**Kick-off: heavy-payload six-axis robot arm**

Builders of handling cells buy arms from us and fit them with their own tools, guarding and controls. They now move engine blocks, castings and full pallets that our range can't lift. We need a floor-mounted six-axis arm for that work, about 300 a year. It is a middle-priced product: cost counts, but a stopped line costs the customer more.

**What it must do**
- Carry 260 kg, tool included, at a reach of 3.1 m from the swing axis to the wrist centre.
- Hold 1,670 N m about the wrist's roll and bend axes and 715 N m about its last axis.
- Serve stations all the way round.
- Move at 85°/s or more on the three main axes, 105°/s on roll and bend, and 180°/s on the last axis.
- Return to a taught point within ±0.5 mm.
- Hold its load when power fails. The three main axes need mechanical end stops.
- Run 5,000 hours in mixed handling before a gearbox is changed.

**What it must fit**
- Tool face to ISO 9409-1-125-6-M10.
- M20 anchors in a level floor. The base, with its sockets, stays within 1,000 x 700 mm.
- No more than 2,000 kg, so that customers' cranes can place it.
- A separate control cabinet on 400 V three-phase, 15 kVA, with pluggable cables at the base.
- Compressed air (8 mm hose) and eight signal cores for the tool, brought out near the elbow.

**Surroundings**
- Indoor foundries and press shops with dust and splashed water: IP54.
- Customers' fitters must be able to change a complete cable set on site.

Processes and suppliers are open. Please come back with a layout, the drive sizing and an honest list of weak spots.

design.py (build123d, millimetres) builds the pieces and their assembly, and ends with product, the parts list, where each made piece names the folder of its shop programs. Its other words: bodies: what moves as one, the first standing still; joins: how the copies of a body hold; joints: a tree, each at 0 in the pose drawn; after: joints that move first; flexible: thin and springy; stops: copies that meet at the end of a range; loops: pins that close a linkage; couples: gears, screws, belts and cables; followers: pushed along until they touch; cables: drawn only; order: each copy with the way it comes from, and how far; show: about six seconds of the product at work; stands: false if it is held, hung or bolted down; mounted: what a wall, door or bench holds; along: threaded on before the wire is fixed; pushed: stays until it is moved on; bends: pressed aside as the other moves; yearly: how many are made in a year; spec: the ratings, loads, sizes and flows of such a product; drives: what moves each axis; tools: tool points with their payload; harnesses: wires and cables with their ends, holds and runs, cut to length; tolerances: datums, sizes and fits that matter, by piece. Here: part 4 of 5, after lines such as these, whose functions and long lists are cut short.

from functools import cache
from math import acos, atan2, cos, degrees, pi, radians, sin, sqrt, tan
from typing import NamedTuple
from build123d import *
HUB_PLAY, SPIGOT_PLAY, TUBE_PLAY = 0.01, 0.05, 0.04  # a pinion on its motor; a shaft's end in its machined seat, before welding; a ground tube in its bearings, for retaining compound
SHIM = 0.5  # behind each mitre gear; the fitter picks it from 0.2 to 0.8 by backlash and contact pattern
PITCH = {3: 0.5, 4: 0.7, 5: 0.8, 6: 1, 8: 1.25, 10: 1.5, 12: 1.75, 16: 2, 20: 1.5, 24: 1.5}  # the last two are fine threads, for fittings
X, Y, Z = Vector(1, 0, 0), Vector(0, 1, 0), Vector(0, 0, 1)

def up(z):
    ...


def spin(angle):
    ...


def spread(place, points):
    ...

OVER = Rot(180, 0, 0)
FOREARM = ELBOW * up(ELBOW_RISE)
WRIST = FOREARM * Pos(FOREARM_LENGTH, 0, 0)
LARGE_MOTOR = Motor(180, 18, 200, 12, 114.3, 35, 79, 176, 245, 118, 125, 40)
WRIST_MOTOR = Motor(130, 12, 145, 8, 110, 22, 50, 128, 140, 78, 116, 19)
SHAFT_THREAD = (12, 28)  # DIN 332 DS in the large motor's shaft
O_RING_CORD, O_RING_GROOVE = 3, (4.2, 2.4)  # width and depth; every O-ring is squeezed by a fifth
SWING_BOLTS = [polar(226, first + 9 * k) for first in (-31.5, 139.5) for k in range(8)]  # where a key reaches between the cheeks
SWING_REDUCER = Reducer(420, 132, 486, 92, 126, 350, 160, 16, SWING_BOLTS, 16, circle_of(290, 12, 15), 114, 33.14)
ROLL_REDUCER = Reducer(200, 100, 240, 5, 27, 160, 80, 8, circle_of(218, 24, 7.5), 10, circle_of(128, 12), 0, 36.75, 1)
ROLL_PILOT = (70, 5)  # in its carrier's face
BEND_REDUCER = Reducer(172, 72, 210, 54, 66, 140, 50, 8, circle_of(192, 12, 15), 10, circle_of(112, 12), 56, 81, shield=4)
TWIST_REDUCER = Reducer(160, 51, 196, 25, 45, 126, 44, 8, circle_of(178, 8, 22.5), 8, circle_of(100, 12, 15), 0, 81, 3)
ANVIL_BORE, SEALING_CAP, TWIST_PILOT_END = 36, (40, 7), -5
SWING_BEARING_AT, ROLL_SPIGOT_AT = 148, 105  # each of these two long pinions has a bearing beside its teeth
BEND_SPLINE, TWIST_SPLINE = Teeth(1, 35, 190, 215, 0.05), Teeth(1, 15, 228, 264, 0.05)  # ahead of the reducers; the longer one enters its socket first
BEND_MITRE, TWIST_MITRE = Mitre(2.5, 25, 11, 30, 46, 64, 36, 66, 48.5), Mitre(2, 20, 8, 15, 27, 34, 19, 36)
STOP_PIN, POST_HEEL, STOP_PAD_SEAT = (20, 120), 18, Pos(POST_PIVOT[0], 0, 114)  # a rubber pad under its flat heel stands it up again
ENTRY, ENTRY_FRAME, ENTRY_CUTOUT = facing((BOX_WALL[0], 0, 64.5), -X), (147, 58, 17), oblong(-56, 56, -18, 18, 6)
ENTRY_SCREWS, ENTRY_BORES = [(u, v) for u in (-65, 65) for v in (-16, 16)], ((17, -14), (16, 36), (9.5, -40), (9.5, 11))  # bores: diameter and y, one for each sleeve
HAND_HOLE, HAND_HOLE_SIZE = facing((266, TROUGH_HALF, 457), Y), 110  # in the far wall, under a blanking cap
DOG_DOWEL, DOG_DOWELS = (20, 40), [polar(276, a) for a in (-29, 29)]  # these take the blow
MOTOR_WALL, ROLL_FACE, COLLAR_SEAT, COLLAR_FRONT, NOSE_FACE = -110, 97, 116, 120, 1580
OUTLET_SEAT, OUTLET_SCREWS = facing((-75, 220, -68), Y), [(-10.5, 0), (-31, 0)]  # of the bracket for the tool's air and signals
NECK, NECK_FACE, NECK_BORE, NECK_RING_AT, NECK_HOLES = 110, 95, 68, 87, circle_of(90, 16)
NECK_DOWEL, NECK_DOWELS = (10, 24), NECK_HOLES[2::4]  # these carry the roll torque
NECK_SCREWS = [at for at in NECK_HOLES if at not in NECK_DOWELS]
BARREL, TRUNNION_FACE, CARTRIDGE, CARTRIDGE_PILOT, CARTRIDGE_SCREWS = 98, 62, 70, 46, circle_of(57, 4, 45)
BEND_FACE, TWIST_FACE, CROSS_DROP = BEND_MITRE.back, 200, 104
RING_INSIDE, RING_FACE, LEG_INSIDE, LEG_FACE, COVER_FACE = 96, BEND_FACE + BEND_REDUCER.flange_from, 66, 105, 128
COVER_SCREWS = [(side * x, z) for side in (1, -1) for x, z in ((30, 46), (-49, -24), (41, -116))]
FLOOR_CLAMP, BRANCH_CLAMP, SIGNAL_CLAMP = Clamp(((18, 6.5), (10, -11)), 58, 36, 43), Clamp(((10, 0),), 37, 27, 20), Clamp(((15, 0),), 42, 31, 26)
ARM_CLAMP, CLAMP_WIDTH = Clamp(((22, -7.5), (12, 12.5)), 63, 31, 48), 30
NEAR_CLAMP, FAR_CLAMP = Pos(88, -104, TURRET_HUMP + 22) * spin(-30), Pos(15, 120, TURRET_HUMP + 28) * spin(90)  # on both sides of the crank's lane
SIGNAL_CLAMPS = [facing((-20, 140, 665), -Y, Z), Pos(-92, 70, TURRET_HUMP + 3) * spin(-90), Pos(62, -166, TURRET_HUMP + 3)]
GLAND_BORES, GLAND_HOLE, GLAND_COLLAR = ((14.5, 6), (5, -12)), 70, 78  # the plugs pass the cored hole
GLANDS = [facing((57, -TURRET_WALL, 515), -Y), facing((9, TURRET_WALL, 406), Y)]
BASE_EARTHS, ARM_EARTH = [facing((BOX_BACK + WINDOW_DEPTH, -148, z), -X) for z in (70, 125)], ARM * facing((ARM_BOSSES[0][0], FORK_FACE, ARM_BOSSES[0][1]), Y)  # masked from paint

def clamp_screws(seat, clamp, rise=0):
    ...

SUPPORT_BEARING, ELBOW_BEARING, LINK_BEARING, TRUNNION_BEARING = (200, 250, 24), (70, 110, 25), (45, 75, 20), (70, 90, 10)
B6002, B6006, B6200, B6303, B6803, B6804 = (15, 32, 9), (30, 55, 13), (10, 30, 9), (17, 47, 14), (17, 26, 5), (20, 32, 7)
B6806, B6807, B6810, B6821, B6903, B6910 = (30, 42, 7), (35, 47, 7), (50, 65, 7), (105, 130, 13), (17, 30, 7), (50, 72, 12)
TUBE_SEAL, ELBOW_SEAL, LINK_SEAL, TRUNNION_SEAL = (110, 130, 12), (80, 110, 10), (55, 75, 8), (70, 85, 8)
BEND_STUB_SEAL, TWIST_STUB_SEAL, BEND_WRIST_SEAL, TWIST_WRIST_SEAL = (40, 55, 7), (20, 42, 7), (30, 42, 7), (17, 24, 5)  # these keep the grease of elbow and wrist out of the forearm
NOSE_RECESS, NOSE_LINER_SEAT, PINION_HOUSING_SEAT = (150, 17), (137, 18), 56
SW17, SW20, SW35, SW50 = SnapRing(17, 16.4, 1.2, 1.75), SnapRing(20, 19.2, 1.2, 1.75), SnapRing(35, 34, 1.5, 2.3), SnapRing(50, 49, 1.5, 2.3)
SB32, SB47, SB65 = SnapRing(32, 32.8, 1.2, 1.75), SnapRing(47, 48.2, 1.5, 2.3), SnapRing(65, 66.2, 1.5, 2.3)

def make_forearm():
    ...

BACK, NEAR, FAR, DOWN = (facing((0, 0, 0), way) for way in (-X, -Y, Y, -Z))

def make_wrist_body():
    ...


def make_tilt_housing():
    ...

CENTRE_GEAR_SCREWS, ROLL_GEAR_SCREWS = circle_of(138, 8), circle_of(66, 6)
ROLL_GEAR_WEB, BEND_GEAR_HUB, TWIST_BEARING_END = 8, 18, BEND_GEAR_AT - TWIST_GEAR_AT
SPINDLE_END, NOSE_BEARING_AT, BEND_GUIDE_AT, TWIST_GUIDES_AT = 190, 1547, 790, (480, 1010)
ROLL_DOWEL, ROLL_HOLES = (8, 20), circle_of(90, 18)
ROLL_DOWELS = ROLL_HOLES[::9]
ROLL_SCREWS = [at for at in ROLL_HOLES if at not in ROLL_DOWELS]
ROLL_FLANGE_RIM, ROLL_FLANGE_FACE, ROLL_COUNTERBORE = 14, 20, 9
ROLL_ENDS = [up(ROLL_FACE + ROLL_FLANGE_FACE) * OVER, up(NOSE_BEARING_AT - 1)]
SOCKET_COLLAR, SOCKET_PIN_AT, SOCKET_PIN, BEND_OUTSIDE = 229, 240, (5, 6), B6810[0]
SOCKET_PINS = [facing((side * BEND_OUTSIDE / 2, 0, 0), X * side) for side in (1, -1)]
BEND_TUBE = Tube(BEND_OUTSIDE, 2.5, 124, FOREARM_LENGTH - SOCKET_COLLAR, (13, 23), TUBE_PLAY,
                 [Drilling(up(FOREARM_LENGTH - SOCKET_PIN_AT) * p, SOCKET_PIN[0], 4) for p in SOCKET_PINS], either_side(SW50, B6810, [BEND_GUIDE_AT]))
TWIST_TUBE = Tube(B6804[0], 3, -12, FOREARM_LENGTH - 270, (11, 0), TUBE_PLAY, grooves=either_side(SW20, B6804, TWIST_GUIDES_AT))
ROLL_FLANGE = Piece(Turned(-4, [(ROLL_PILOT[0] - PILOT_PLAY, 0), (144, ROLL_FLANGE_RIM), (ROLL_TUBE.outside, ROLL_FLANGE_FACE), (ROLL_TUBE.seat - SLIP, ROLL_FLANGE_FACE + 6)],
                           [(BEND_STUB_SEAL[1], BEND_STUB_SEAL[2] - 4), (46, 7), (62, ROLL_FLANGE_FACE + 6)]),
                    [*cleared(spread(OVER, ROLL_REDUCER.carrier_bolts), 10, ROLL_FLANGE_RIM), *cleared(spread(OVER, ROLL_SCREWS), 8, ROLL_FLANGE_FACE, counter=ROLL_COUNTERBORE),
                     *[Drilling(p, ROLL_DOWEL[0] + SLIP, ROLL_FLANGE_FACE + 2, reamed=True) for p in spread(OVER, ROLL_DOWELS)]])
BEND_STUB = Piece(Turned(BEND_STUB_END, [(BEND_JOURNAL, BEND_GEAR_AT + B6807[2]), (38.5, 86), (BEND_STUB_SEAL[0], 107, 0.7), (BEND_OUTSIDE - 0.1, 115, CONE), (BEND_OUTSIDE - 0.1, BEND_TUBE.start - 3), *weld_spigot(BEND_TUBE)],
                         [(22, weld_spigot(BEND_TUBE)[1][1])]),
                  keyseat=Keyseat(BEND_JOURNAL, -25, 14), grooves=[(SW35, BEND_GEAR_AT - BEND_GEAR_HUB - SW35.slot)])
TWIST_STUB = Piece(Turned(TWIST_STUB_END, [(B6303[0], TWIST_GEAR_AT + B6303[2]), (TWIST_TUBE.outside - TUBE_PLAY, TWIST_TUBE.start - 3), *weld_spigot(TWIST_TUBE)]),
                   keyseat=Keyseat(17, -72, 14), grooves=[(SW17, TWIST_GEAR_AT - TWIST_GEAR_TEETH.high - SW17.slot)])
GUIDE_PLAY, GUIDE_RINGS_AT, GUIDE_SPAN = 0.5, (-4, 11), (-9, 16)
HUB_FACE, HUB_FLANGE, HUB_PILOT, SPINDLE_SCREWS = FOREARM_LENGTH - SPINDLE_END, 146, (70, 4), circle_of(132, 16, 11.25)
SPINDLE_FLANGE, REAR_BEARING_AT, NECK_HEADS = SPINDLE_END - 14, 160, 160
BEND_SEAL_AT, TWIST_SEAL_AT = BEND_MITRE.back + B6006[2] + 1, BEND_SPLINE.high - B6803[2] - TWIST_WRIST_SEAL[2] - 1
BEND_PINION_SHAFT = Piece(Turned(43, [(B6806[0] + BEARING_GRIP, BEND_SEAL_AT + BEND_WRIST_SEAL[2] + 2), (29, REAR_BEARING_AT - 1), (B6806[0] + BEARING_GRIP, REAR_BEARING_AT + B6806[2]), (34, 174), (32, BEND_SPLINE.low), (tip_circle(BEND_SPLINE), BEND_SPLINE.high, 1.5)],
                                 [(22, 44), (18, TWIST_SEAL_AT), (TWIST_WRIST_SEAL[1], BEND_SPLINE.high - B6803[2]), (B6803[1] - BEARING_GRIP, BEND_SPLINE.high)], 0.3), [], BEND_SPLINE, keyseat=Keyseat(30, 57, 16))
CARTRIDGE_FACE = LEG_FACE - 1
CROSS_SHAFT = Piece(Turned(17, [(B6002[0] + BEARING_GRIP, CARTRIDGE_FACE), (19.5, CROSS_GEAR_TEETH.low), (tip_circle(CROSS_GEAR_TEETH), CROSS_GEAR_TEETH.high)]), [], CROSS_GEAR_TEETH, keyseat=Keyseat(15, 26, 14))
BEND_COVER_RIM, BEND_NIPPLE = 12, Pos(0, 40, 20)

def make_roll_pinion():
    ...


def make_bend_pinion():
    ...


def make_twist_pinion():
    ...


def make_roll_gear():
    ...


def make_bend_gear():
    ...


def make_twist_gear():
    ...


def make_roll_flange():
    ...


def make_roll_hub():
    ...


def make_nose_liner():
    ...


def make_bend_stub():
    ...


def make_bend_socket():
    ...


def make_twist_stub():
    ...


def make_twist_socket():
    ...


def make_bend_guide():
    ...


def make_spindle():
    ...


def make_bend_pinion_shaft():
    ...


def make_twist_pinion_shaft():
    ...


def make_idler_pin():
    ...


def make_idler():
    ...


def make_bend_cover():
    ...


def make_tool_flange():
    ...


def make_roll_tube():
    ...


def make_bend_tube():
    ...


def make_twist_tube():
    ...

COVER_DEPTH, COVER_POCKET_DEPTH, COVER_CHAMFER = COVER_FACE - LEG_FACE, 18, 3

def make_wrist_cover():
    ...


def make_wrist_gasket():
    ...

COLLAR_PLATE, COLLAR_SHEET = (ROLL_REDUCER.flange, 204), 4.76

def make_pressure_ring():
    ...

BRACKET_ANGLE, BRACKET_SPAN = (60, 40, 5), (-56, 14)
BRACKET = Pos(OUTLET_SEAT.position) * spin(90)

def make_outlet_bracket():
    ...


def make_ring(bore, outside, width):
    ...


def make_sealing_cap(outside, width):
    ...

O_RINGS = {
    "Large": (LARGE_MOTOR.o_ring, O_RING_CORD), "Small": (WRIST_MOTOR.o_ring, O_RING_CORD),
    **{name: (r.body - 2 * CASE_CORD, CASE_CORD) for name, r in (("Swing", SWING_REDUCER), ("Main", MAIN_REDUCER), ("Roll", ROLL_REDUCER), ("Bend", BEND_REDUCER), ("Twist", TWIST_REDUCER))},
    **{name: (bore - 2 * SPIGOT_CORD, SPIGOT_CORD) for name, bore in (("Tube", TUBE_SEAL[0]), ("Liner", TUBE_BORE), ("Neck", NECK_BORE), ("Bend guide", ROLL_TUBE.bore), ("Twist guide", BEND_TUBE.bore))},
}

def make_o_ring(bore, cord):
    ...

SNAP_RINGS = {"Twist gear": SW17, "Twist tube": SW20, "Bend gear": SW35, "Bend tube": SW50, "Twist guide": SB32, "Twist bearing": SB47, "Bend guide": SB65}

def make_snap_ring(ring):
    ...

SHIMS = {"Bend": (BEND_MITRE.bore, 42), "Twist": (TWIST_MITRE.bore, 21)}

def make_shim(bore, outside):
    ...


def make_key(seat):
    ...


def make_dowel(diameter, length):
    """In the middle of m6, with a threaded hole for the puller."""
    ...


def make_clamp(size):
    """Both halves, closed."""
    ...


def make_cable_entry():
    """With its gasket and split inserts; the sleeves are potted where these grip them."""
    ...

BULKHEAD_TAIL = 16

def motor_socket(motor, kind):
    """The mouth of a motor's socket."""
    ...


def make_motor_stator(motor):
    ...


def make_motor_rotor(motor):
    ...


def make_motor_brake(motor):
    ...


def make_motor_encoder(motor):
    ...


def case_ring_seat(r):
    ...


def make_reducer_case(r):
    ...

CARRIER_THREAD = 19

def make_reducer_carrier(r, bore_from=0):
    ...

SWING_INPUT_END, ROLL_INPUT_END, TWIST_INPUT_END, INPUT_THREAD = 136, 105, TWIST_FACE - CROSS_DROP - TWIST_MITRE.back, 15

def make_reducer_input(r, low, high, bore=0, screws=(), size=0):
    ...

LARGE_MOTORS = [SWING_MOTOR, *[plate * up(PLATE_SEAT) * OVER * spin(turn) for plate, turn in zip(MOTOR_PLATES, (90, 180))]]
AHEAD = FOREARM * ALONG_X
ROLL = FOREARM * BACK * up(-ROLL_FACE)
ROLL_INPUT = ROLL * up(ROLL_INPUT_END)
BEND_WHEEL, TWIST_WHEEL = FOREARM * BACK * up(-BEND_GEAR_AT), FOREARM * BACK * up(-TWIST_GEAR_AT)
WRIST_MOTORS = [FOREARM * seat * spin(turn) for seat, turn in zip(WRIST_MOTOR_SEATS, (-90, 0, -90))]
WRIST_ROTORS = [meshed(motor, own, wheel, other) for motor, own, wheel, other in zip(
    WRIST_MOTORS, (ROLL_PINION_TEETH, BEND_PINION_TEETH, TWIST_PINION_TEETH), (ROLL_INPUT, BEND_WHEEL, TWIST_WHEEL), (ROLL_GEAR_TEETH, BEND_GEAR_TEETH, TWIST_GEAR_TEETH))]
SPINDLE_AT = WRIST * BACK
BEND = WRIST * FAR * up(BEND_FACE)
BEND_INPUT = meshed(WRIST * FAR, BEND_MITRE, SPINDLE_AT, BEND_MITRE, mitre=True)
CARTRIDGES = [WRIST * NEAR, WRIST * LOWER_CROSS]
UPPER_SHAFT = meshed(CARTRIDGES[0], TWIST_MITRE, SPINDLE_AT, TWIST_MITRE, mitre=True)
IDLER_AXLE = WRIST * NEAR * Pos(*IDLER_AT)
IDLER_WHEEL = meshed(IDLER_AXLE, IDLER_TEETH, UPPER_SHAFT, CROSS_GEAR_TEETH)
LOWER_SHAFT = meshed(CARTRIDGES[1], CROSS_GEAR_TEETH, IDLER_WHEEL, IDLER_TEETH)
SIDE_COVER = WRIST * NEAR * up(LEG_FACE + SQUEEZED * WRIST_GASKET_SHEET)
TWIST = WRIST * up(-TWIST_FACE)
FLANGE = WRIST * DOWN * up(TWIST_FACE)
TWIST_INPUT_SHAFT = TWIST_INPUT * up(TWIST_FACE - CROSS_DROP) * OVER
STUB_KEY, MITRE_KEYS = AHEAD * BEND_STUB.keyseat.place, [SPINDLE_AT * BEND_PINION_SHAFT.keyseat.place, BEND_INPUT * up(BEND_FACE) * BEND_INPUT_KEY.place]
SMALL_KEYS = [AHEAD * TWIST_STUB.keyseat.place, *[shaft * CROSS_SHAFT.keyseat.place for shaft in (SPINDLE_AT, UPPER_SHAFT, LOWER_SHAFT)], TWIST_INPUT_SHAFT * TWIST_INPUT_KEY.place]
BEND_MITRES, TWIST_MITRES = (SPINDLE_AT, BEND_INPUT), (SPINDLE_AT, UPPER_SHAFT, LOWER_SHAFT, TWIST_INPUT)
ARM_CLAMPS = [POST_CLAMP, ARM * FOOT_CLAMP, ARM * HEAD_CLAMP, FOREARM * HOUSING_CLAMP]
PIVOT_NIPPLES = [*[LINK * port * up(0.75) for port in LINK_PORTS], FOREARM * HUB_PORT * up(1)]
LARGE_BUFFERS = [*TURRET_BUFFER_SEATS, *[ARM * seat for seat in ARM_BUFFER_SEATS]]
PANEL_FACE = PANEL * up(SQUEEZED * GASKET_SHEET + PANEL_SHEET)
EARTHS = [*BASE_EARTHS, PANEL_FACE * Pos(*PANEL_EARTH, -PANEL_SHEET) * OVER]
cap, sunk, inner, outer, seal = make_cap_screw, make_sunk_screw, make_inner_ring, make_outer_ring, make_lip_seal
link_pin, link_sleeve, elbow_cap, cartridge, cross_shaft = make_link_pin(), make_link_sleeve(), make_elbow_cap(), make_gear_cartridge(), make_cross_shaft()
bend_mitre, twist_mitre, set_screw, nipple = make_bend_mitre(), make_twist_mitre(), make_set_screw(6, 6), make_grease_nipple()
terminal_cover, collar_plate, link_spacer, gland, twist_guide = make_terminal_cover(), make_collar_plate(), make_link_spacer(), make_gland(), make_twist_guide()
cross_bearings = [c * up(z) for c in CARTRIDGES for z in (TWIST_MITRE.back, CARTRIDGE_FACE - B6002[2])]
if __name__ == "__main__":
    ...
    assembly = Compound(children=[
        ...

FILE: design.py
        *[m * make_motor_stator(WRIST_MOTOR) for m in WRIST_MOTORS],  # Wrist motor stator
        *[m * make_motor_rotor(WRIST_MOTOR) for m in WRIST_ROTORS],  # Wrist motor rotor
        *[m * make_motor_brake(WRIST_MOTOR) for m in WRIST_MOTORS],  # Wrist motor brake
        *[m * make_motor_encoder(WRIST_MOTOR) for m in WRIST_MOTORS],  # Wrist motor encoder
        *[Pos(m.position) * Pos(-108, 0, WRIST_MOTOR.flats / 2) * terminal_cover for m in WRIST_MOTORS],  # Wrist motor terminal cover
        *[m * up(-O_RING_GROOVE[1] / 2) * make_o_ring(*O_RINGS["Small"]) for m in WRIST_MOTORS],  # Small O-ring
        *[p * cap(8, 25) for m in WRIST_MOTORS for p in spread(m * OVER * up(WRIST_MOTOR.flange_depth), WRIST_MOTOR.bolts)],  # Wrist motor screw
        WRIST_ROTORS[0] * make_roll_pinion(),  # Roll pinion-1
        WRIST_MOTORS[0] * up(ROLL_SPIGOT_AT) * inner(*B6903),  # Roll pinion bearing inner-1
        WRIST_MOTORS[0] * up(ROLL_SPIGOT_AT) * outer(*B6903),  # Roll pinion bearing outer-1
        WRIST_ROTORS[1] * make_bend_pinion(),  # Bend pinion-1
        WRIST_ROTORS[2] * make_twist_pinion(),  # Twist pinion-1
        ROLL * make_reducer_case(ROLL_REDUCER),  # Roll reducer case-1
        ROLL * case_ring_seat(ROLL_REDUCER) * make_o_ring(*O_RINGS["Roll"]),  # Roll O-ring-1
        ROLL * make_reducer_carrier(ROLL_REDUCER, ROLL_PILOT[1]),  # Roll reducer carrier-1
        ROLL * make_reducer_input(ROLL_REDUCER, 6, ROLL_INPUT_END, 43.5, ROLL_GEAR_SCREWS, 6),  # Roll reducer input-1
        ROLL_INPUT * make_roll_gear(),  # Roll gear-1
        *[p * cap(6, 20) for p in spread(ROLL_INPUT * up(ROLL_GEAR_WEB), ROLL_GEAR_SCREWS)],  # Roll gear screw
        AHEAD * up(ROLL_FACE) * make_roll_flange(),  # Roll flange-1
        AHEAD * up(ROLL_FACE + ROLL_FLANGE.turned.start) * seal(*BEND_STUB_SEAL),  # Bend stub seal-1
        *[p * cap(10, 30) for p in spread(AHEAD * up(ROLL_FACE + ROLL_FLANGE_RIM), ROLL_REDUCER.carrier_bolts)],  # Roll flange screw
        AHEAD * make_roll_tube(),  # Roll tube-1
        *[p * cap(8, 25) for p in spread(AHEAD * up(ROLL_FACE + ROLL_COUNTERBORE) * OVER, ROLL_SCREWS)],  # Roll tube screw
        *[p * make_dowel(*ROLL_DOWEL) for end in ROLL_ENDS for p in spread(AHEAD * end * up(ROLL_DOWEL[1] / 2) * OVER, ROLL_DOWELS)],  # Roll dowel
        ROLL_INPUT * inner(*B6807),  # Bend stub bearing inner-1
        ROLL_INPUT * outer(*B6807),  # Bend stub bearing outer-1
        AHEAD * make_bend_stub(),  # Bend stub-1
        AHEAD * make_bend_tube(),  # Bend tube-1
        SPINDLE_AT * make_bend_socket(),  # Bend socket-1
        *[SPINDLE_AT * up(SOCKET_PIN_AT) * p * OVER * make_ring(3, SOCKET_PIN[0] + SPIGOT_PLAY, SOCKET_PIN[1]) for p in SOCKET_PINS],  # Socket spring pin
        AHEAD * up(BEND_GUIDE_AT) * make_bend_guide(),  # Bend guide-1
        *[AHEAD * up(BEND_GUIDE_AT + z) * make_o_ring(*O_RINGS["Bend guide"]) for z in GUIDE_RINGS_AT],  # Bend guide O-ring
        AHEAD * up(BEND_GUIDE_AT) * inner(*B6810),  # Bend guide bearing inner-1
        AHEAD * up(BEND_GUIDE_AT) * outer(*B6810),  # Bend guide bearing outer-1
        AHEAD * up(BEND_GUIDE_AT + B6810[2]) * make_snap_ring(SB65),  # Bend guide snap ring-1
        *[AHEAD * up(x) * make_snap_ring(ring) for ring, x in BEND_TUBE.grooves],  # Bend tube snap ring
        STUB_KEY * make_key(BEND_STUB.keyseat),  # Bend gear key-1
        BEND_WHEEL * make_bend_gear(),  # Bend gear-1
        AHEAD * up(BEND_STUB.grooves[0][1]) * make_snap_ring(SW35),  # Bend gear snap ring-1
        TWIST_WHEEL * up(-B6303[2] - 0.5) * OVER * seal(*TWIST_STUB_SEAL),  # Twist stub seal-1
        TWIST_WHEEL * up(-B6303[2]) * inner(*B6303),  # Twist stub bearing inner-1
        TWIST_WHEEL * up(-B6303[2]) * outer(*B6303),  # Twist stub bearing outer-1
        TWIST_WHEEL * make_snap_ring(SB47),  # Twist bearing snap ring-1
        AHEAD * make_twist_stub(),  # Twist stub-1
        AHEAD * make_twist_tube(),  # Twist tube-1
        SPINDLE_AT * make_twist_socket(),  # Twist socket-1
        *[AHEAD * up(x) * twist_guide for x in TWIST_GUIDES_AT],  # Twist guide
        *[AHEAD * up(x + z) * make_o_ring(*O_RINGS["Twist guide"]) for x in TWIST_GUIDES_AT for z in GUIDE_RINGS_AT],  # Twist guide O-ring
        *[AHEAD * up(x) * inner(*B6804) for x in TWIST_GUIDES_AT],  # Twist guide bearing inner
        *[AHEAD * up(x) * outer(*B6804) for x in TWIST_GUIDES_AT],  # Twist guide bearing outer
        *[AHEAD * up(x + B6804[2]) * make_snap_ring(SB32) for x in TWIST_GUIDES_AT],  # Twist guide snap ring
        *[AHEAD * up(x) * make_snap_ring(ring) for ring, x in TWIST_TUBE.grooves],  # Twist tube snap ring
        *[p * make_key(CROSS_SHAFT.keyseat) for p in SMALL_KEYS],  # Small key
        TWIST_WHEEL * make_twist_gear(),  # Twist gear-1
        AHEAD * up(TWIST_STUB.grooves[0][1]) * make_snap_ring(SW17),  # Twist gear snap ring-1
        FOREARM * make_forearm(),  # Forearm-1
        *[AHEAD * up(COLLAR_SEAT) * spin(turn) * collar_plate for turn in (0, 180)],  # Collar plate
        *[p * cap(8, 65) for p in spread(AHEAD * up(COLLAR_SEAT + COLLAR_SHEET), ROLL_REDUCER.case_bolts)],  # Forearm screw
        AHEAD * up(NOSE_FACE - NOSE_RECESS[1] - NOSE_LINER_SEAT[1]) * make_nose_liner(),  # Nose liner-1
        AHEAD * up(NOSE_BEARING_AT) * inner(*B6821),  # Nose bearing inner-1
        AHEAD * up(NOSE_BEARING_AT) * outer(*B6821),  # Nose bearing outer-1
        AHEAD * make_roll_hub(),  # Roll hub-1
        *[p * cap(8, 40) for p in spread(AHEAD * up(HUB_FACE - ROLL_COUNTERBORE), ROLL_SCREWS)],  # Hub screw
        *[p * cap(8, 20) for p in spread(SPINDLE_AT * up(SPINDLE_FLANGE + 7) * OVER, SPINDLE_SCREWS)],  # Spindle screw
        SPINDLE_AT * make_spindle(),  # Spindle-1
        SPINDLE_AT * up(NECK_RING_AT) * make_o_ring(*O_RINGS["Neck"]),  # Neck O-ring-1
        *[p * make_dowel(*NECK_DOWEL) for p in spread(SPINDLE_AT * up(NECK_FACE + NECK_DOWEL[1] / 2) * OVER, NECK_DOWELS)],  # Neck dowel
        *[p * cap(8, 80) for p in spread(SPINDLE_AT * up(NECK_HEADS), NECK_SCREWS)],  # Neck screw
        SPINDLE_AT * up(BEND_MITRE.back) * inner(*B6006),  # Bend front bearing inner-1
        SPINDLE_AT * up(BEND_MITRE.back) * outer(*B6006),  # Bend front bearing outer-1
        SPINDLE_AT * up(BEND_SEAL_AT) * seal(*BEND_WRIST_SEAL),  # Bend wrist seal-1
        SPINDLE_AT * up(REAR_BEARING_AT) * inner(*B6806),  # Bend rear bearing inner-1
        SPINDLE_AT * up(REAR_BEARING_AT) * outer(*B6806),  # Bend rear bearing outer-1
        SPINDLE_AT * make_bend_pinion_shaft(),  # Bend pinion shaft-1
        SPINDLE_AT * up(TWIST_SEAL_AT) * seal(*TWIST_WRIST_SEAL),  # Twist wrist seal-1
        SPINDLE_AT * up(BEND_SPLINE.high - B6803[2]) * inner(*B6803),  # Twist rear bearing inner-1
        SPINDLE_AT * up(BEND_SPLINE.high - B6803[2]) * outer(*B6803),  # Twist rear bearing outer-1
        *[p * make_key(BEND_PINION_SHAFT.keyseat) for p in MITRE_KEYS],  # Bend mitre key
        *[p * up(BEND_MITRE.end) * make_shim(*SHIMS["Bend"]) for p in BEND_MITRES],  # Bend shim
        *[p * bend_mitre for p in BEND_MITRES],  # Bend mitre
        SPINDLE_AT * up(TWIST_MITRE.back) * inner(*B6903),  # Twist front bearing inner-1
        SPINDLE_AT * up(TWIST_MITRE.back) * outer(*B6903),  # Twist front bearing outer-1
        SPINDLE_AT * make_twist_pinion_shaft(),  # Twist pinion shaft-1
        *[p * up(TWIST_MITRE.end) * make_shim(*SHIMS["Twist"]) for p in TWIST_MITRES],  # Twist shim
        *[p * twist_mitre for p in TWIST_MITRES],  # Twist mitre
        WRIST * make_wrist_body(),  # Wrist body-1
        WRIST * make_tilt_housing(),  # Tilt housing-1
        BEND * make_reducer_case(BEND_REDUCER),  # Bend reducer case-1
        BEND * case_ring_seat(BEND_REDUCER) * make_o_ring(*O_RINGS["Bend"]),  # Bend O-ring-1
        BEND * make_reducer_carrier(BEND_REDUCER),  # Bend reducer carrier-1
        BEND_INPUT * up(BEND_FACE) * make_reducer_input(BEND_REDUCER, 0, BEND_REDUCER.length - BEND_REDUCER.shield),  # Bend reducer input-1
        *[p * cap(10, 70) for p in spread(BEND * up(BEND_REDUCER.head_seat), BEND_REDUCER.carrier_bolts)],  # Bend carrier screw
        BEND * up(BEND_REDUCER.flange_to) * make_bend_cover(),  # Bend cover-1
        BEND * up(BEND_REDUCER.flange_to + BEND_COVER_RIM) * make_pressure_ring(),  # Pressure ring-1
        *[p * cap(8, 40) for p in spread(BEND * up(BEND_REDUCER.flange_to + BEND_COVER_RIM + COLLAR_SHEET), BEND_REDUCER.case_bolts)],  # Bend cover screw
        CARTRIDGES[0] * up(CARTRIDGE_FACE - TRUNNION_BEARING[2]) * inner(*TRUNNION_BEARING),  # Trunnion bearing inner-1
        CARTRIDGES[0] * up(CARTRIDGE_FACE - TRUNNION_BEARING[2]) * outer(*TRUNNION_BEARING),  # Trunnion bearing outer-1
        CARTRIDGES[0] * up(CARTRIDGE_FACE - TRUNNION_BEARING[2] - 2) * OVER * seal(*TRUNNION_SEAL),  # Trunnion seal-1
        *[c * cartridge for c in CARTRIDGES],  # Gear cartridge
        *[p * cap(5, 40) for c in CARTRIDGES for p in spread(c * up(CARTRIDGE_FACE - 11.5), CARTRIDGE_SCREWS)],  # Cartridge screw
        *[p * inner(*B6002) for p in cross_bearings],  # Cross bearing inner
        *[p * outer(*B6002) for p in cross_bearings],  # Cross bearing outer
        *[p * cross_shaft for p in (UPPER_SHAFT, LOWER_SHAFT)],  # Cross shaft
        IDLER_AXLE * make_idler_pin(),  # Idler pin-1
        IDLER_AXLE * up(109) * inner(*B6200),  # Idler bearing inner-1
        IDLER_AXLE * up(109) * outer(*B6200),  # Idler bearing outer-1
        IDLER_WHEEL * make_idler(),  # Idler-1
        WRIST * NEAR * up(LEG_FACE) * make_wrist_gasket(),  # Wrist gasket-1
        SIDE_COVER * make_wrist_cover(),  # Wrist cover-1
        *[p * cap(5, 25) for p in spread(SIDE_COVER * up(COVER_DEPTH - 7), COVER_SCREWS)],  # Wrist cover screw
        TWIST * make_reducer_case(TWIST_REDUCER),  # Twist reducer case-1
        TWIST * case_ring_seat(TWIST_REDUCER) * make_o_ring(*O_RINGS["Twist"]),  # Twist O-ring-1
        TWIST * make_reducer_carrier(TWIST_REDUCER, 8),  # Twist reducer carrier-1
        TWIST_INPUT_SHAFT * make_reducer_input(TWIST_REDUCER, 10, TWIST_INPUT_END),  # Twist reducer input-1
        TWIST * up(TWIST_PILOT_END) * make_sealing_cap(*SEALING_CAP),  # Sealing cap-1
        *[p * cap(8, 25) for p in spread(TWIST * up(TWIST_REDUCER.flange_from + 7) * OVER, TWIST_REDUCER.case_bolts)],  # Twist case screw
        FLANGE * make_tool_flange(),  # Tool flange-1
        *[p * cap(8, 20) for p in spread(FLANGE * up(6), TWIST_REDUCER.carrier_bolts)],  # Flange screw with thread lock
        ENTRY * make_cable_entry(),  # Cable entry-1
        *[p * cap(5, 25) for p in spread(ENTRY * up(ENTRY_FRAME[2]), ENTRY_SCREWS)],  # Entry screw
        NEAR_CLAMP * make_clamp(FLOOR_CLAMP),  # Floor clamp-1
        *[p * cap(6, 45) for p in clamp_screws(NEAR_CLAMP, FLOOR_CLAMP, FLOOR_CLAMP.height)],  # Floor clamp screw
        FAR_CLAMP * make_clamp(BRANCH_CLAMP),  # Branch clamp-1
        *[p * cap(6, 40) for p in clamp_screws(FAR_CLAMP, BRANCH_CLAMP, BRANCH_CLAMP.height)],  # Branch clamp screw
        *[seat * make_clamp(SIGNAL_CLAMP) for seat in SIGNAL_CLAMPS],  # Signal clamp
        *[p * cap(6, 40) for seat in SIGNAL_CLAMPS for p in clamp_screws(seat, SIGNAL_CLAMP, SIGNAL_CLAMP.height)],  # Signal clamp screw
        *[seat * make_clamp(ARM_CLAMP) for seat in ARM_CLAMPS],  # Arm clamp
        *[p * cap(6, 40) for seat in ARM_CLAMPS for p in clamp_screws(seat, ARM_CLAMP, ARM_CLAMP.height)],  # Arm clamp screw
        *[place * gland for place in GLANDS],  # Cable gland
        FOREARM * BRACKET * make_outlet_bracket(),  # Outlet bracket-1
        *[p * cap(5, 12) for p in spread(FOREARM * OUTLET_SEAT * up(BRACKET_ANGLE[2]), OUTLET_SCREWS)],  # Bracket screw
        *[p * up(1) * cap(6, 12) for p in EARTHS],  # Earth screw
        ARM_EARTH * up(1) * cap(10, 16),  # Arm earth screw-1
    ])


# ================================================================ the product
YELLOW, BLACK = "#f2e35c paint", "#26282e paint"
IRON, GEAR_STEEL, ALLOY_STEEL, WELD_STEEL, ALUMINIUM = "ductile iron", "case-hardening steel 16MnCr5", "alloy steel 42CrMo4", "structural steel S355", "aluminium 6061-T6"

MADE = {
    (IRON, BLACK): ["Base"],
    (IRON, YELLOW): ["Turret", "Lower arm", "Crank", "Link", "Elbow housing", "Wrist body", "Tilt housing", "Shoulder plate", "Crank plate", "Crank shaft"],
    ("aluminium A356", YELLOW): ["Forearm", "Shoulder cover"],  # in temper T6, which the foundry gives and no step of the route
    (ALUMINIUM, YELLOW): ["Elbow cap", "Bend cover", "Wrist cover", "Outlet bracket"],
    (GEAR_STEEL, "steel"): ["Swing pinion", "Roll pinion", "Bend pinion", "Twist pinion", "Roll gear", "Bend gear", "Twist gear", "Bend mitre", "Twist mitre", "Cross shaft", "Idler"],
    (ALLOY_STEEL, "steel"): ["Centre gear", "Elbow pin", "Elbow sleeve", "Bend pinion shaft", "Twist pinion shaft", "Idler pin", "Roll hub"],
    (ALLOY_STEEL, YELLOW): ["Spindle", "Link pin", "Link sleeve"],
    ("steel C45", "steel"): ["Elbow spacer", "Link spacer", "Gear cartridge", "Nose liner", "Bend guide", "Twist guide", "Pinion housing"],
    ("steel C45", "blackened steel"): ["Tool flange"],
    (ALLOY_STEEL, "blackened steel"): ["Stop post"],  # quenched and tempered, as sold
    (WELD_STEEL, "steel"): ["Roll flange", "Roll tube", "Bend stub", "Bend tube", "Bend socket", "Twist stub", "Twist tube", "Twist socket"],
    (WELD_STEEL, "blackened steel"): ["Cable tube", "Bearing holder"],
    ("wear steel 450 HB", "zinc steel"): ["Stop dog"],
    ("acetal (POM)", "black plastic"): ["Tube liner"],
    ("mild steel S235", BLACK): ["Connector panel"],
    (WELD_STEEL, YELLOW): ["Collar plate", "Pressure ring"],
    ("rubber NBR", "black rubber"): ["Panel gasket", "Wrist gasket"],
    ("FR4", "green plastic"): ["Encoder board"],
}
# From M8 up, screws are of class 12.9 and tightened to torque; all, set screws too, get medium thread lock.
# Carriers' faces, the upper cartridge's flange, the forearm's collar, the bend gear's bore and key, the flanges and threads on the connector panel, and threads that open into grease get anaerobic sealant, which is not drawn
SCREWS = {
    "ISO4762 M16x140": ["Swing carrier screw", "Main carrier screw"], "ISO4762 M16x75": ["Turret screw", "Crank screw"], "ISO4762 M16x50": ["Elbow end screw"],
    "ISO4762 M12x110": ["Draw screw"], "ISO4762 M12x55": ["Plate screw"], "ISO4762 M12x35": ["Large motor screw", "Dog screw with thread lock"], "ISO4762 M12x30": ["Link end screw"],
    "ISO4762 M10x70": ["Bend carrier screw"], "ISO4762 M10x30": ["Roll flange screw"], "ISO4762 M5x12": ["Bracket screw"],
    "ISO4762 M8x80": ["Neck screw"], "ISO4762 M8x65": ["Forearm screw"], "ISO4762 M8x40": ["Bend cover screw", "Hub screw"], "ISO4762 M8x25": ["Centre gear screw", "Roll tube screw", "Wrist motor screw", "Twist case screw"], "ISO4762 M8x20": ["Flange screw with thread lock", "Spindle screw"],
    "ISO4762 M10x16": ["Arm earth screw"], "ISO4762 M6x45": ["Floor clamp screw"], "ISO4762 M6x40": ["Branch clamp screw", "Signal clamp screw", "Arm clamp screw"], "ISO4762 M6x12": ["Earth screw"],
    "ISO4762 M6x20": ["Roll gear screw"], "ISO4762 M6x16": ["Panel screw"], "ISO4762 M5x40": ["Cartridge screw"], "ISO4762 M5x25": ["Wrist cover screw", "Entry screw"], "ISO4762 M4x10": ["Socket screw"], "ISO4762 M3x6": ["Board screw"],
    "ISO10642 M6x20": ["Tube screw", "Holder screw", "Link pin screw", "Elbow pin screw"], "ISO10642 M6x25": ["Cap screw"], "ISO4026 M6x6": ["Pinion set screw"], "ISO4026 M6x20": ["Cover set screw"],
}
PAINTED_OVER = ["Plate screw", "Cover set screw", "Large motor screw", "Link end screw", "Forearm screw", "Bend cover screw", "Twist case screw", "Spindle screw", "Wrist cover screw", "Cap screw", "Link pin screw", "Turret screw"]
GUIDES = [("Bend", 1), ("Twist", 1), ("Twist", 2)]
BEARINGS = {
    "Support bearing": "deep groove ball bearing 61840-2RS C4, 200 x 250 x 24", "Link bearing": "tapered roller bearing 32009, 45 x 75 x 20", "Elbow bearing": "tapered roller bearing 32014, 70 x 110 x 25",
    "Swing pinion bearing": "deep groove ball bearing 61910-2RS C3, 50 x 72 x 12", "Roll pinion bearing": "deep groove ball bearing 61903 C3, 17 x 30 x 7",
    "Nose bearing": "deep groove ball bearing 61821-2RS C3, 105 x 130 x 13", "Trunnion bearing": "deep groove ball bearing 61814 C3, 70 x 90 x 10", "Bend stub bearing": "deep groove ball bearing 61807-2RS C3, 35 x 47 x 7",
    "Bend guide bearing": "deep groove ball bearing 61810-2RZ C3, 50 x 65 x 7", "Twist guide bearing": "deep groove ball bearing 61804-2RZ C3, 20 x 32 x 7",
    "Bend front bearing": "deep groove ball bearing 6006-2RS C3, 30 x 55 x 13", "Bend rear bearing": "deep groove ball bearing 61806-2RS C3, 30 x 42 x 7",
    "Twist stub bearing": "deep groove ball bearing 6303-2RS C3, 17 x 47 x 14", "Twist rear bearing": "deep groove ball bearing 61803-2RS C3, 17 x 26 x 5", "Cross bearing": "deep groove ball bearing 6002 C3, 15 x 32 x 9",
    "Twist front bearing": "deep groove ball bearing 61903-2RS C4, 17 x 30 x 7", "Idler bearing": "deep groove ball bearing 6200 C4, 10 x 30 x 9",  # these two have both rings tight
}


def one(*names):
    return [f"{name}-1" for name in names]


def batch(name, count, k=1):
    """The k-th set of so many copies of a piece."""
    return [f"{name}-{n + 1}" for n in range((k - 1) * count, k * count)]


def rings(name, k=1):
    return [f"{name} inner-{k}", f"{name} outer-{k}"]


def motor_case(size, k):
    return [f"{size} motor {part}-{k}" for part in ("stator", "flange", "brake", "encoder", "terminal cover")[: 4 + (size == "Wrist")]]


def clamp(size, k):
    return [f"{size} clamp-{k}", *batch(f"{size} clamp screw", 2, k)]


def reducer(name):
    return one(*[f"{name} reducer {part}" for part in ("case", "carrier", "input")])


def female(size, points, start, end):
    return [{"male": False, "d": size, "pitch": PITCH[size], "from": [*at, start], "to": [*at, end]} for at in points]


def male(size, length):
    return [{"male": True, "d": size, "pitch": PITCH[size], "from": [0, 0, 0], "to": [0, 0, -length]}]


def reducer_pieces(name, bought, kilograms, finish, **threads):
    return {f"{name} reducer {part}": {"bought": bought, "material": "steel", "finish": finish if part == "case" else "steel", "grams": 1000 * kg, **({"threads": threads[part]} if part in threads else {})}
            for part, kg in zip(("case", "carrier", "input"), kilograms)}


def motor_pieces(size, bought, kilograms, **threads):
    looks = {"flange": YELLOW, "stator": "#33353b paint", "rotor": "steel", "brake": "steel", "encoder": "#e0353f plastic", "terminal cover": YELLOW}
    return {f"{size} motor {part}": {"bought": bought, "material": "PA6-GF30" if part == "encoder" else "steel", "finish": finish, "grams": 1000 * kg, **({"threads": threads[part]} if part in threads else {})}
            for (part, finish), kg in zip(looks.items(), kilograms)}


def hinge(name, on, moves, place, way, limits=None, **more):
    return {"name": name, "type": "hinge", "on": on, "moves": moves, "at": list(place.position), "axis": list(way), **({"range": limits} if limits else {}), **more}


def put(copies, way=None, travel=40):
    return {"put": [copies] if isinstance(copies, str) else copies, **({"from": list(way), "travel": travel} if way else {})}


def aside(name, steps, way, travel):
    """A group that is built on the bench and then put in."""
    return [{"group": name, "steps": steps}, put("@" + name, way, travel)]


def out_of(place):
    return Plane(place).z_dir


def sideways(name, face, points, length):
    """Screws round a tube: each is brought in from the side, then pushed home."""
    return [{"put": [screw], "path": [list(out_of(face) * length), list(Y * (300 if place.position.Y > 0 else -300))]} for screw, place in zip(batch(name, len(points)), spread(face, points))]


def fit_clamp(size, k, seat, *onward, lift=70):
    """A clamp and its screws; onward: the moves that lead out from among the castings."""
    return [{"put": copies, "path": [list(move) for move in (out_of(seat) * rise, *onward)]} for copies, rise in ((clamp(size, k)[:1], lift), (clamp(size, k)[1:], max(lift, 50)))]


def fit_buffers(*copies):
    return [put(f"Large buffer-{k}", out_of(LARGE_BUFFERS[k - 1])) for k in copies]


def geared_motor(size, k, gear, rotor, ring):
    shaft, wheel = out_of(rotor), f"{gear} pinion-1"
    steps = [put([*motor_case(size, k), f"{size} motor rotor-{k}"]), put(f"{ring} O-ring-{k}", shaft, 100)]
    if gear == "Swing":
        steps += [*aside("swing pinion", [put(wheel), put(rings("Swing pinion bearing"), -shaft, 170)], shaft, 100), put("Draw washer-1", shaft), put("Draw screw-1", shaft, 140)]
    else:
        steps += [put(wheel, shaft, 100), put(f"Pinion set screw-{k}", Plane(rotor).y_dir, 20), *[put(rings("Roll pinion bearing"), shaft)] * (gear == "Roll")]
    return [*aside(f"{gear.lower()} motor", steps, -shaft, 200), put(batch(f"{size} motor screw", 4, k), -shaft)]


def ring_on(name, way, k=1):
    """An O-ring is stretched over its pilot."""
    return put(f"{name} O-ring-{k}", way, 100)


def main_drive(name, k, way):
    return [put(reducer(name), way, 160), ring_on("Main", way, k), put(batch("Main carrier screw", 12, k), way, 170), put(f"{name} plate-1", way, 50), put(batch("Plate screw", 16, k), way, 80), put([f"Grease nipple-{k + 1}", f"Grease plug-{k + 1}"], way),
            *aside(f"{name.lower()} motor", [put([*motor_case("Large", k + 1), f"Large motor rotor-{k + 1}"]), put(f"Large O-ring-{k + 1}", -way, 100)], way, 100), put(batch("Large motor screw", 4, k + 1), way, 50)]


def cross_cartridge(k):
    steps = [put(f"Gear cartridge-{k}"), put(rings("Cross bearing", 2 * k - 1), Y), *aside(f"cross shaft {k}", [put(f"Cross shaft-{k}"), put(rings("Cross bearing", 2 * k), Y, 100)], -Y, 100),
             put(f"Twist shim-{k + 1}", Y), put(f"Small key-{k + 2}", out_of(SMALL_KEYS[k + 1])), put(f"Twist mitre-{k + 1}", Y)]
    return [*aside(f"cartridge {k}", steps, -Y, 110), put(batch("Cartridge screw", 4, k), -Y, 80)]


def guide_on(name, k, travel):
    """A guide is made up with its bearing, and slid along its shaft from the stub's end, between two snap rings."""
    guide, (rear, front) = f"{name} guide", batch(f"{name} tube snap ring", 2, k)
    steps = [put(f"{guide}-{k}"), put(rings(f"{guide} bearing", k), X), put(f"{guide} snap ring-{k}", X), ring_on(guide, -X, 2 * k - 1), ring_on(guide, X, 2 * k)]
    return [put(front, -X, travel), *aside(f"{guide.lower()} {k}", steps, -X, travel), put(rear, -X, travel)]


def link_eye(k):
    return [put(rings("Link bearing", 2 * k - 1), Y), put(f"Link seal-{2 * k - 1}", Y), put(f"Link spacer-{k}", -Y, 50), put(rings("Link bearing", 2 * k), -Y), put(f"Link seal-{2 * k}", -Y),
            put(f"Grease nipple-{k + 5}", out_of(PIVOT_NIPPLES[k - 1]))]


def link_pivot(k):
    return [put(f"Link pin-{k}", Y, 115), put(batch("Link pin screw", 3, k), Y), put(f"Link sleeve-{k}", -Y, 45), put(f"Link end screw-{k}", -Y, 50)]


def mesh(follows, drive, own, other, copies, hand=-1):
    return {"follows": follows, "drive": drive, "ratio": hand * other.count / own.count, "between": copies}


def unit(follows, drive, ratio, name, output="carrier"):
    return {"follows": follows, "drive": drive, "ratio": ratio, "between": one(f"{name} reducer input", f"{name} reducer {output}"), "unit": True}


# ---------------------------------------------------------------- wiring
ENCODER_PINS, CORE_COLOURS = ["SD{}A", "SD{}B", "GND", "VBAT", "GND", "+5V", "SCREEN"], ["white", "brown", "grey", "pink", "blue", "red", "black"]  # three twisted pairs and the drain wire
SIGNAL_PINS = ["+5V", "+5V", *[f"SD{axis}{line}" for axis in range(1, 7) for line in "BA"], "GND", "GND"]
# by axis: the motor's copy, place and type, its power plug, the cores' section, the cable's diameter and the r.m.s. amps of lifting the full load at full stretch
AXIS_MOTORS = dict(enumerate([*[(f"Large motor stator-{k + 1}", place, LARGE_MOTOR, "M40 6", 6, 14.5, amps) for k, (place, amps) in enumerate(zip(LARGE_MOTORS, (17, 29, 27)))],
                              *[(f"Wrist motor stator-{k + 1}", place, WRIST_MOTOR, "M17 6", 1.5, 9.5, 7) for k, place in enumerate(WRIST_MOTORS)]], 1))
# the power socket's modules, one for each large motor: place along the frame, ways, amps and largest wire of a contact
POWER_MODULES = {**{f"module{axis}": (14.7 * (axis - 3.5), 4, 40, 6) for axis in (1, 2, 3)}, "wrist": (14.7, 16, 16, 4), "brakes": (36.7, 12, 10, 2.5), "frame": (50, 2, 40, 6)}
ANGLED_PLUGS = {4: Y + Z, 5: Y - Z}


def spot(place, *offset):
    return list((place * Pos(*offset or (0, 0, 0))).position)


def motor_plug(axis, kind):
    copy, place, motor, power_plug, *_ = AXIS_MOTORS[axis]
    mouth = place * motor_socket(motor, kind)
    return {"on": copy, "by": power_plug if kind == "power" else "M12 8", "at": spot(mouth), "out": list(out_of(mouth)), "keyed": f"coding ring and label J{axis}",
            **({"exit": list(ANGLED_PLUGS[axis].normalized())} if axis in ANGLED_PLUGS else {})}


def panel_plug(name, socket, along, ways, amps, section):
    return {"on": "Connector panel-1", "drawn": f"{name} socket-1", "by": f"heavy-duty {ways}", "at": spot(PANEL_FACE * Pos(*socket.at), along, 0, -12), "out": list(X), "row": list(Y), "amps": amps, "mm2": section,
            "keyed": "marked with its place in the frame"}


def service_end(name, k, place, by):
    return {"on": f"{name}-{k}", "by": by, "at": spot(place, 0, 0, -BULKHEAD_TAIL), "out": list(-out_of(place))}


def earth_ring(k, way):
    return {"on": f"Earth screw-{k}", "by": "ring M6", "at": spot(EARTHS[k - 1]), "out": list(way), "row": list(out_of(EARTHS[k - 1]))}


def motor_cores(axis):
    """Net, way in the power socket, section, colour and amps: phases and earth on the 40 A or the 16 A modules, the brake on the 10 A one."""
    *_, section, _, amps = AXIS_MOTORS[axis]
    module, first = (f"module{axis}", 0) if axis <= 3 else ("wrist", 4 * (axis - 4))
    phases = [(f"U{axis}", "brown", amps), (f"V{axis}", "black", amps), (f"W{axis}", "grey", amps), (f"PE{axis}", "green-yellow", 0)]
    return [*[(net, f"{module}.{first + k}", section, colour, load) for k, (net, colour, load) in enumerate(phases, 1)],
            (f"BRAKE{axis}+", f"brakes.{2 * axis - 1}", 0.5, "red", 1), (f"BRAKE{axis}-", f"brakes.{2 * axis}", 0.5, "blue", 1)]


def jacket_end(axis):
    return f"jacket{min(axis, 4)}"


def motor_wires(axis):
    return [[net, way, f"{jacket_end(axis)}.{net}", f"{section} mm2 PTFE {colour} flex 600 V", load] for net, way, section, colour, load in motor_cores(axis)]


def motor_cable(axis):
    *_, section, diameter, _ = AXIS_MOTORS[axis]
    return {"kind": f"4x{section}+2x0.5 screened PTFE robot cable 600 V", "d": diameter, "from": jacket_end(axis), "to": f"power{axis}",
            "cores": [[net, net, str(pin), f"{colour} {size} mm2", load] for pin, (net, _, size, colour, load) in enumerate(motor_cores(axis), 1)]}


def stripped(place, *offset):
    return {"by": "strip", "body": "turret", "at": spot(place, *offset), "along": list(Plane(place).x_dir)}


def held(copy, seat, size, lane=0):
    return {"by": copy, "at": spot(seat, 0, size.bores[lane][1], size.height / 2), "along": list(Plane(seat).x_dir)}


def entry_hold(lane):
    return {"by": "Cable entry-1", "at": spot(ENTRY, ENTRY_BORES[lane][1], 0, ENTRY_FRAME[2] / 2), "along": list(X)}


def shared_holds(lane):
    """What holds both harnesses, each in a bore of its own."""
    return {"entry": entry_hold(lane),
            **{name: held(f"Arm clamp-{k + 1}", ARM_CLAMPS[k], ARM_CLAMP, lane) for k, name in enumerate(("post", "foot", "head", "housing"))},
            **{name: {"by": f"Cable gland-{k + 1}", "at": spot(GLANDS[k], GLAND_BORES[lane][1], 0, -10), "along": list(out_of(GLANDS[k]))} for k, name in enumerate(("near", "far"))}}


def sleeved(*via):
    return {"via": list(via), "cover": "sleeve"}


def tied(*via):
    return {"via": list(via), "cover": "ties"}


product = {
    "name": "Heavy-payload six-axis industrial robot arm",
    "yearly": 300,
    "pieces": {
        **{name: {"folder": name.lower().replace(" ", "_"), "material": material, "finish": finish} for (material, finish), names in MADE.items() for name in names},
        **{name: {"bought": bought, "finish": YELLOW if name in PAINTED_OVER else "blackened steel"} for bought, names in SCREWS.items() for name in names},
        **{f"{name} {ring}": {"bought": bought, "material": "bearing steel 100Cr6", "finish": "steel"} for name, bought in BEARINGS.items() for ring in ("inner", "outer")},
        **{f"{name} seal": {"bought": "rotary shaft lip seal DIN 3760 A, {} x {} x {}".format(*size), "material": "rubber NBR", "finish": "black rubber"}
           for name, size in (("Tube", TUBE_SEAL), ("Elbow", ELBOW_SEAL), ("Link", LINK_SEAL), ("Trunnion", TRUNNION_SEAL),
                              ("Bend stub", BEND_STUB_SEAL), ("Twist stub", TWIST_STUB_SEAL), ("Bend wrist", BEND_WRIST_SEAL), ("Twist wrist", TWIST_WRIST_SEAL))},
        **{f"{name} snap ring": {"bought": f"flat-wire snap ring {'SB' if ring.inside else 'SW'} {ring.seat}", "material": "spring steel", "finish": "blackened steel", "flexible": True} for name, ring in SNAP_RINGS.items()},
        **{f"{name} shim": {"bought": f"shim ring DIN 988, {bore} x {outside} x {SHIM}", "material": "spring steel", "finish": "steel"} for name, (bore, outside) in SHIMS.items()},
        "Socket spring pin": {"bought": "slotted spring pin ISO 8752, {} x {}".format(*SOCKET_PIN), "material": "spring steel", "finish": "blackened steel"},
        **motor_pieces("Large", "AC servo motor 400 V 7.5 kW, 53 N m at stall, 140 N m peak, 3600 rpm, with brake 70 N m and absolute encoder", (4, 23, 11.5, 4, 0.8),
                       rotor=female(SHAFT_THREAD[0], [(0, 0)], LARGE_MOTOR.shaft_length, LARGE_MOTOR.shaft_length - SHAFT_THREAD[1])),
        **motor_pieces("Wrist", "AC servo motor 400 V 2.5 kW, 14 N m at stall, 4000 rpm, with brake 18 N m and absolute encoder", (1.4, 8, 3.2, 1.8, 0.4, 0.1)),
        **reducer_pieces("Swing", "hollow cycloidal reducer RV-400C class, 33.14:1, 3900 N m, with main bearings", (58, 66, 9), "blackened steel",
                         case=female(16, SWING_BOLTS, SWING_REDUCER.flange_to, SWING_REDUCER.flange_from + 4), input=female(8, CENTRE_GEAR_SCREWS, SWING_INPUT_END, SWING_INPUT_END - INPUT_THREAD)),
        **reducer_pieces("Shoulder", "cycloidal reducer RV-700N class, 200:1, 7000 N m, with main bearings", (37, 63, 2), "blackened steel"),
        **reducer_pieces("Crank", "cycloidal reducer RV-700N class, 200:1, 7000 N m, with main bearings", (37, 63, 2), "blackened steel"),
        **reducer_pieces("Roll", "hollow cycloidal reducer RV-120C class, 36.75:1, 1176 N m mean and 2940 N m at start and stop, with main bearings", (10.5, 10.5, 2.3), YELLOW,
                         carrier=female(10, ROLL_REDUCER.carrier_bolts, 0, CARRIER_THREAD), input=female(6, ROLL_GEAR_SCREWS, ROLL_INPUT_END, ROLL_INPUT_END - INPUT_THREAD)),
        **reducer_pieces("Bend", "cycloidal reducer RV-125N class, 81:1, 1225 N m mean and 3060 N m at start and stop, with main bearings and keyed input shaft", (5.4, 6.6, 1.1), YELLOW),
        **reducer_pieces("Twist", "cycloidal reducer size 196, 81:1, 750 N m, with main bearings and keyed input shaft", (4.3, 4.2, 0.6), YELLOW, carrier=female(8, TWIST_REDUCER.carrier_bolts, 0, CARRIER_THREAD)),
        **{f"{name} O-ring": {"bought": f"ORING {bore:g}x{cord}"} for name, (bore, cord) in O_RINGS.items()},
        "Bend gear key": {"bought": "parallel key DIN 6885-3 A 10 x 6 x 14", "material": "steel C45", "finish": "steel"},
        "Bend mitre key": {"bought": "parallel key DIN 6885 A 8 x 7 x 16", "material": "steel C45", "finish": "steel"},
        "Small key": {"bought": "parallel key DIN 6885 A 5 x 5 x 14", "material": "steel C45", "finish": "steel"},
        "Draw washer": {"bought": "hardened washer DIN 6340, 13 x 35 x 5", "material": "steel C45", "finish": "blackened steel"},
        "Stop pad": {"bought": "rubber buffer 30 x 20 with M8 stud", "material": "rubber NBR", "finish": "black rubber", "grams": 25, "threads": male(8, 8)},  # its stud is steel
        "Cable entry": {"bought": "split cable entry frame for a 24 B cut-out, IP54, with foam gasket, split inserts and screen clamp", "material": "PA6-GF30", "finish": "black plastic", "grams": 150},
        **{name: {"bought": "hardened pull dowel ISO 8735, {} m6 x {}".format(*size), "material": "bearing steel 100Cr6", "finish": "steel"} for name, size in (("Stop pin", STOP_PIN), ("Dog dowel", DOG_DOWEL), ("Roll dowel", ROLL_DOWEL), ("Neck dowel", NECK_DOWEL))},
        "Grease plug": {"bought": "socket screw plug M8 x 8, coated with thread sealant", "material": "steel", "finish": YELLOW, "threads": male(8, 8)},
        "Drain plug": {"bought": "socket screw plug DIN 906 M24 x 1.5, coated with thread sealant", "material": "steel", "finish": "blackened steel", "threads": male(24, 12)},
        "Grease nipple": {"bought": "grease nipple DIN 71412 A M8", "material": "steel", "finish": "zinc steel", "threads": male(8, 6)},
        "Buffer": {"bought": "urethane stop buffer 100 x 50, 92 Shore A, with M12 stud", "material": "TPU", "finish": "#d9c64a plastic", "grams": 560, "threads": male(12, 16)},  # cast urethane on a steel stud
        "Large buffer": {"bought": "urethane stop buffer 75 x 40, 92 Shore A, with M12 stud", "material": "TPU", "finish": "#d9c64a plastic", "grams": 260, "threads": male(12, 16)},
        "Sealing cap": {"bought": "rubber-covered sealing cap for a bore, {} x {}".format(*SEALING_CAP), "material": "rubber NBR", "finish": "black rubber"},
        "Hand hole cap": {"bought": f"blanking cap for a hole of {HAND_HOLE_SIZE}", "material": "rubber NBR", "finish": "black rubber"},
        **{f"{name} clamp": {"bought": "two-part cable clamp DIN 3015, bore " + " and ".join(str(bore) for bore, _ in size.bores), "material": "PP", "finish": "black plastic"}
           for name, size in (("Floor", FLOOR_CLAMP), ("Branch", BRANCH_CLAMP), ("Signal", SIGNAL_CLAMP), ("Arm", ARM_CLAMP))},
        "Cable gland": {"bought": f"split strain-relief grommet for a hole of {GLAND_HOLE} and two cables", "material": "rubber NBR", "finish": "black rubber"},
        "Power socket": {"bought": "heavy-duty bulkhead socket 24 B, its frame with leading earth contact and six crimp modules: 3 of 4 x 40 A, 2 of 8 x 16 A, 1 of 12 x 10 A", "material": "aluminium A380", "finish": "grey paint", "grams": 380},
        "Signal socket": {"bought": "heavy-duty bulkhead socket 6 B with crimp insert, 24 x 10 A", "material": "aluminium A380", "finish": "grey paint", "grams": 170},
        "Air bulkhead": {"bought": "push-in bulkhead union for 8 mm hose, M20 x 1.5", "material": "brass", "finish": "zinc steel", "threads": male(20, BULKHEAD_TAIL)},
        "Tool socket": {"bought": "M12 panel feed-through, 8 ways, thread M20 x 1.5", "material": "brass", "finish": "zinc steel", "grams": 45, "threads": male(20, BULKHEAD_TAIL)},
        "Battery holder": {"bought": "panel battery holder for four D cells, with lid and leads", "material": "ABS", "finish": "black plastic", "grams": 120, "threads": female(4, [(0, 0)], 24, 12)},
        "Battery lid": {"bought": "lid of the panel battery holder", "material": "ABS", "finish": "black plastic", "grams": 25},
        "Backup cell": {"bought": "alkaline cell LR20 1.5 V", "material": "steel", "finish": "steel", "grams": 140},
        "Standoff": {"bought": "STANDOFF M3x12"},
    },
    "bodies": {
        "base": ["Base-1"],
        "stop post": ["Stop post-1"],
        "turret": [*one("Turret", "Swing reducer case", "Swing O-ring", "Tube seal", "Stop dog", "Shoulder reducer case", "Crank reducer case", "Shoulder plate", "Shoulder cover", "Crank plate"), *batch("Cover set screw", 2), *batch("Turret screw", 16), *batch("Dog screw with thread lock", 4), *batch("Dog dowel", 2),
                   *[c for k in (1, 2, 3) for c in motor_case("Large", k)], *batch("Large O-ring", 3), *batch("Large motor screw", 12), *batch("Plate screw", 32), *batch("Grease nipple", 3),
                   *batch("Grease plug", 3), *batch("Main O-ring", 2), *one("Hand hole cap", "Pinion housing", "Swing pinion bearing outer"), *batch("Buffer", 2), *batch("Large buffer", 2), *clamp("Floor", 1), *clamp("Branch", 1), *batch("Signal clamp", 3), *batch("Signal clamp screw", 6), *clamp("Arm", 1), *batch("Cable gland", 2)],
        "centre gear": [*one("Centre gear", "Swing reducer input"), *batch("Centre gear screw", 8)],
        "swing rotor": one("Large motor rotor", "Swing pinion", "Swing pinion bearing inner", "Draw washer", "Draw screw"),
        "lower arm": [*one("Lower arm", "Shoulder reducer carrier", "Support bearing outer", "Bearing holder", "Elbow pin", "Elbow spacer", "Elbow sleeve", "Elbow end screw", "Arm earth screw"), *batch("Main carrier screw", 12), *batch("Holder screw", 6),
                      *batch("Elbow bearing inner", 2), *batch("Elbow pin screw", 4), *batch("Elbow cap", 2), *batch("Cap screw", 6), "Large buffer-3", "Large buffer-4", *clamp("Arm", 2), *clamp("Arm", 3)],
        "shoulder rotor": ["Large motor rotor-2", "Shoulder reducer input-1"],
        "crank": [*one("Crank", "Crank shaft", "Crank reducer carrier", "Support bearing inner", "Link pin", "Link spacer", "Link sleeve", "Link end screw"), *batch("Main carrier screw", 12, 2), *batch("Crank screw", 16),
                  *batch("Link pin screw", 3), *batch("Link bearing inner", 2)],
        "crank rotor": ["Large motor rotor-3", "Crank reducer input-1"],
        "link": ["Link-1", "Grease nipple-6", "Grease nipple-7", *batch("Link bearing outer", 4), *batch("Link seal", 4)],
        "forearm": [*one("Elbow housing", "Forearm", "Roll reducer case", "Roll O-ring", "Nose liner", "Nose bearing outer", "Roll pinion bearing outer", "Outlet bracket"), "Link pin-2", "Link spacer-2", "Link sleeve-2", "Link end screw-2", "Grease nipple-4", "Grease plug-4", *batch("Link pin screw", 3, 2), *batch("Link bearing inner", 2, 2),
                    *batch("Elbow bearing outer", 2), *batch("Elbow seal", 2), *[c for k in (1, 2, 3) for c in motor_case("Wrist", k)], *batch("Small O-ring", 3), *batch("Wrist motor screw", 12),
                    *batch("Forearm screw", 24), *batch("Collar plate", 2), *batch("Bracket screw", 2), "Air bulkhead-2", "Tool socket-2", "Grease nipple-8", *clamp("Arm", 4)],
        "roll gear": [*one("Roll gear", "Roll reducer input", "Bend stub bearing outer"), *batch("Roll gear screw", 6)],
        "roll rotor": ["Wrist motor rotor-1", "Roll pinion-1", "Pinion set screw-1", "Roll pinion bearing inner-1"],
        "wrist": [*one("Wrist body", "Spindle", "Roll hub", "Nose bearing inner", "Roll reducer carrier", "Roll flange", "Roll tube", "Bend stub seal", "Bend guide", "Bend guide bearing outer", "Bend guide snap ring", "Bend wrist seal", "Bend front bearing outer", "Bend rear bearing outer", "Bend reducer carrier",
                       "Gear cartridge", "Trunnion bearing inner", "Neck O-ring"), *batch("Neck dowel", 4), *batch("Roll flange screw", 12), *batch("Hub screw", 16), *batch("Spindle screw", 16), *batch("Neck screw", 12), *batch("Bend carrier screw", 12),
                  *batch("Roll tube screw", 16), *batch("Roll dowel", 4), *batch("Bend guide O-ring", 2), *batch("Cartridge screw", 4), *batch("Cross bearing outer", 2)],
        "bend shaft": [*one("Bend tube", "Bend stub", "Bend socket", "Bend guide bearing inner", "Bend gear", "Bend gear key", "Bend stub bearing inner", "Twist stub bearing outer", "Bend pinion shaft", "Twist rear bearing outer", "Bend mitre",
                            "Bend mitre key", "Bend shim", "Bend front bearing inner", "Bend rear bearing inner", "Twist front bearing outer", "Bend gear snap ring", "Twist bearing snap ring", "Twist stub seal", "Twist wrist seal"),
                       *[c for name in ("Twist guide", "Twist guide bearing outer", "Twist guide snap ring", "Bend tube snap ring", "Socket spring pin") for c in batch(name, 2)], *batch("Twist guide O-ring", 4)],
        "bend rotor": ["Wrist motor rotor-2", "Bend pinion-1", "Pinion set screw-2"],
        "bend input": ["Bend reducer input-1", "Bend mitre-2", "Bend mitre key-2", "Bend shim-2"],
        "tilt housing": [*one("Tilt housing", "Bend reducer case", "Bend cover", "Pressure ring", "Trunnion bearing outer", "Trunnion seal", "Idler pin", "Idler bearing inner", "Wrist cover", "Wrist gasket", "Twist reducer case", "Bend O-ring", "Twist O-ring"),
                         "Gear cartridge-2", "Grease nipple-5", "Grease plug-5",
                         *batch("Bend cover screw", 12), *batch("Cartridge screw", 4, 2), *batch("Cross bearing outer", 2, 2), *batch("Wrist cover screw", 6), *batch("Twist case screw", 8)],
        "twist shaft": [*one("Twist tube", "Twist stub", "Twist socket", "Twist gear", "Twist stub bearing inner", "Twist pinion shaft", "Twist mitre", "Twist front bearing inner", "Twist rear bearing inner", "Twist gear snap ring", "Twist shim"),
                        *batch("Twist guide bearing inner", 2), *batch("Twist tube snap ring", 4), *batch("Small key", 2)],
        "twist rotor": ["Wrist motor rotor-3", "Twist pinion-1", "Pinion set screw-3"],
        "upper cross shaft": ["Cross shaft-1", "Twist mitre-2", "Twist shim-2", "Small key-3", *batch("Cross bearing inner", 2)],
        "idler": one("Idler", "Idler bearing outer"),
        "lower cross shaft": ["Cross shaft-2", "Twist mitre-3", "Twist shim-3", "Small key-4", *batch("Cross bearing inner", 2, 2)],
        "twist input": ["Twist reducer input-1", "Twist mitre-4", "Twist shim-4", "Small key-5"],
        "tool flange": [*one("Tool flange", "Twist reducer carrier", "Sealing cap"), *batch("Flange screw with thread lock", 12)],
    },
    "joins": [
        # the fast shafts' stubs are TIG welded through the whole wall and dressed flush, the twist socket with a fillet; each shaft is then straightened between centres
        *[[f"{a}-1", f"{b}-1", "weld"] for a, b in (("Bend stub", "Bend tube"), ("Twist stub", "Twist tube"), ("Twist socket", "Twist tube"))],
        *[[f"{name} guide bearing inner-{k}", f"{name} tube-1", "glue"] for name, k in GUIDES],
        *[[f"{name} snap ring-{k}", seat, "snap"] for name, seats in {
            "Twist gear": ["Twist stub-1"], "Twist tube": ["Twist tube-1"] * 4, "Bend gear": ["Bend stub-1"], "Bend tube": ["Bend tube-1"] * 2,
            "Twist guide": batch("Twist guide", 2), "Twist bearing": ["Bend gear-1"], "Bend guide": ["Bend guide-1"],
        }.items() for k, seat in enumerate(seats, 1)],
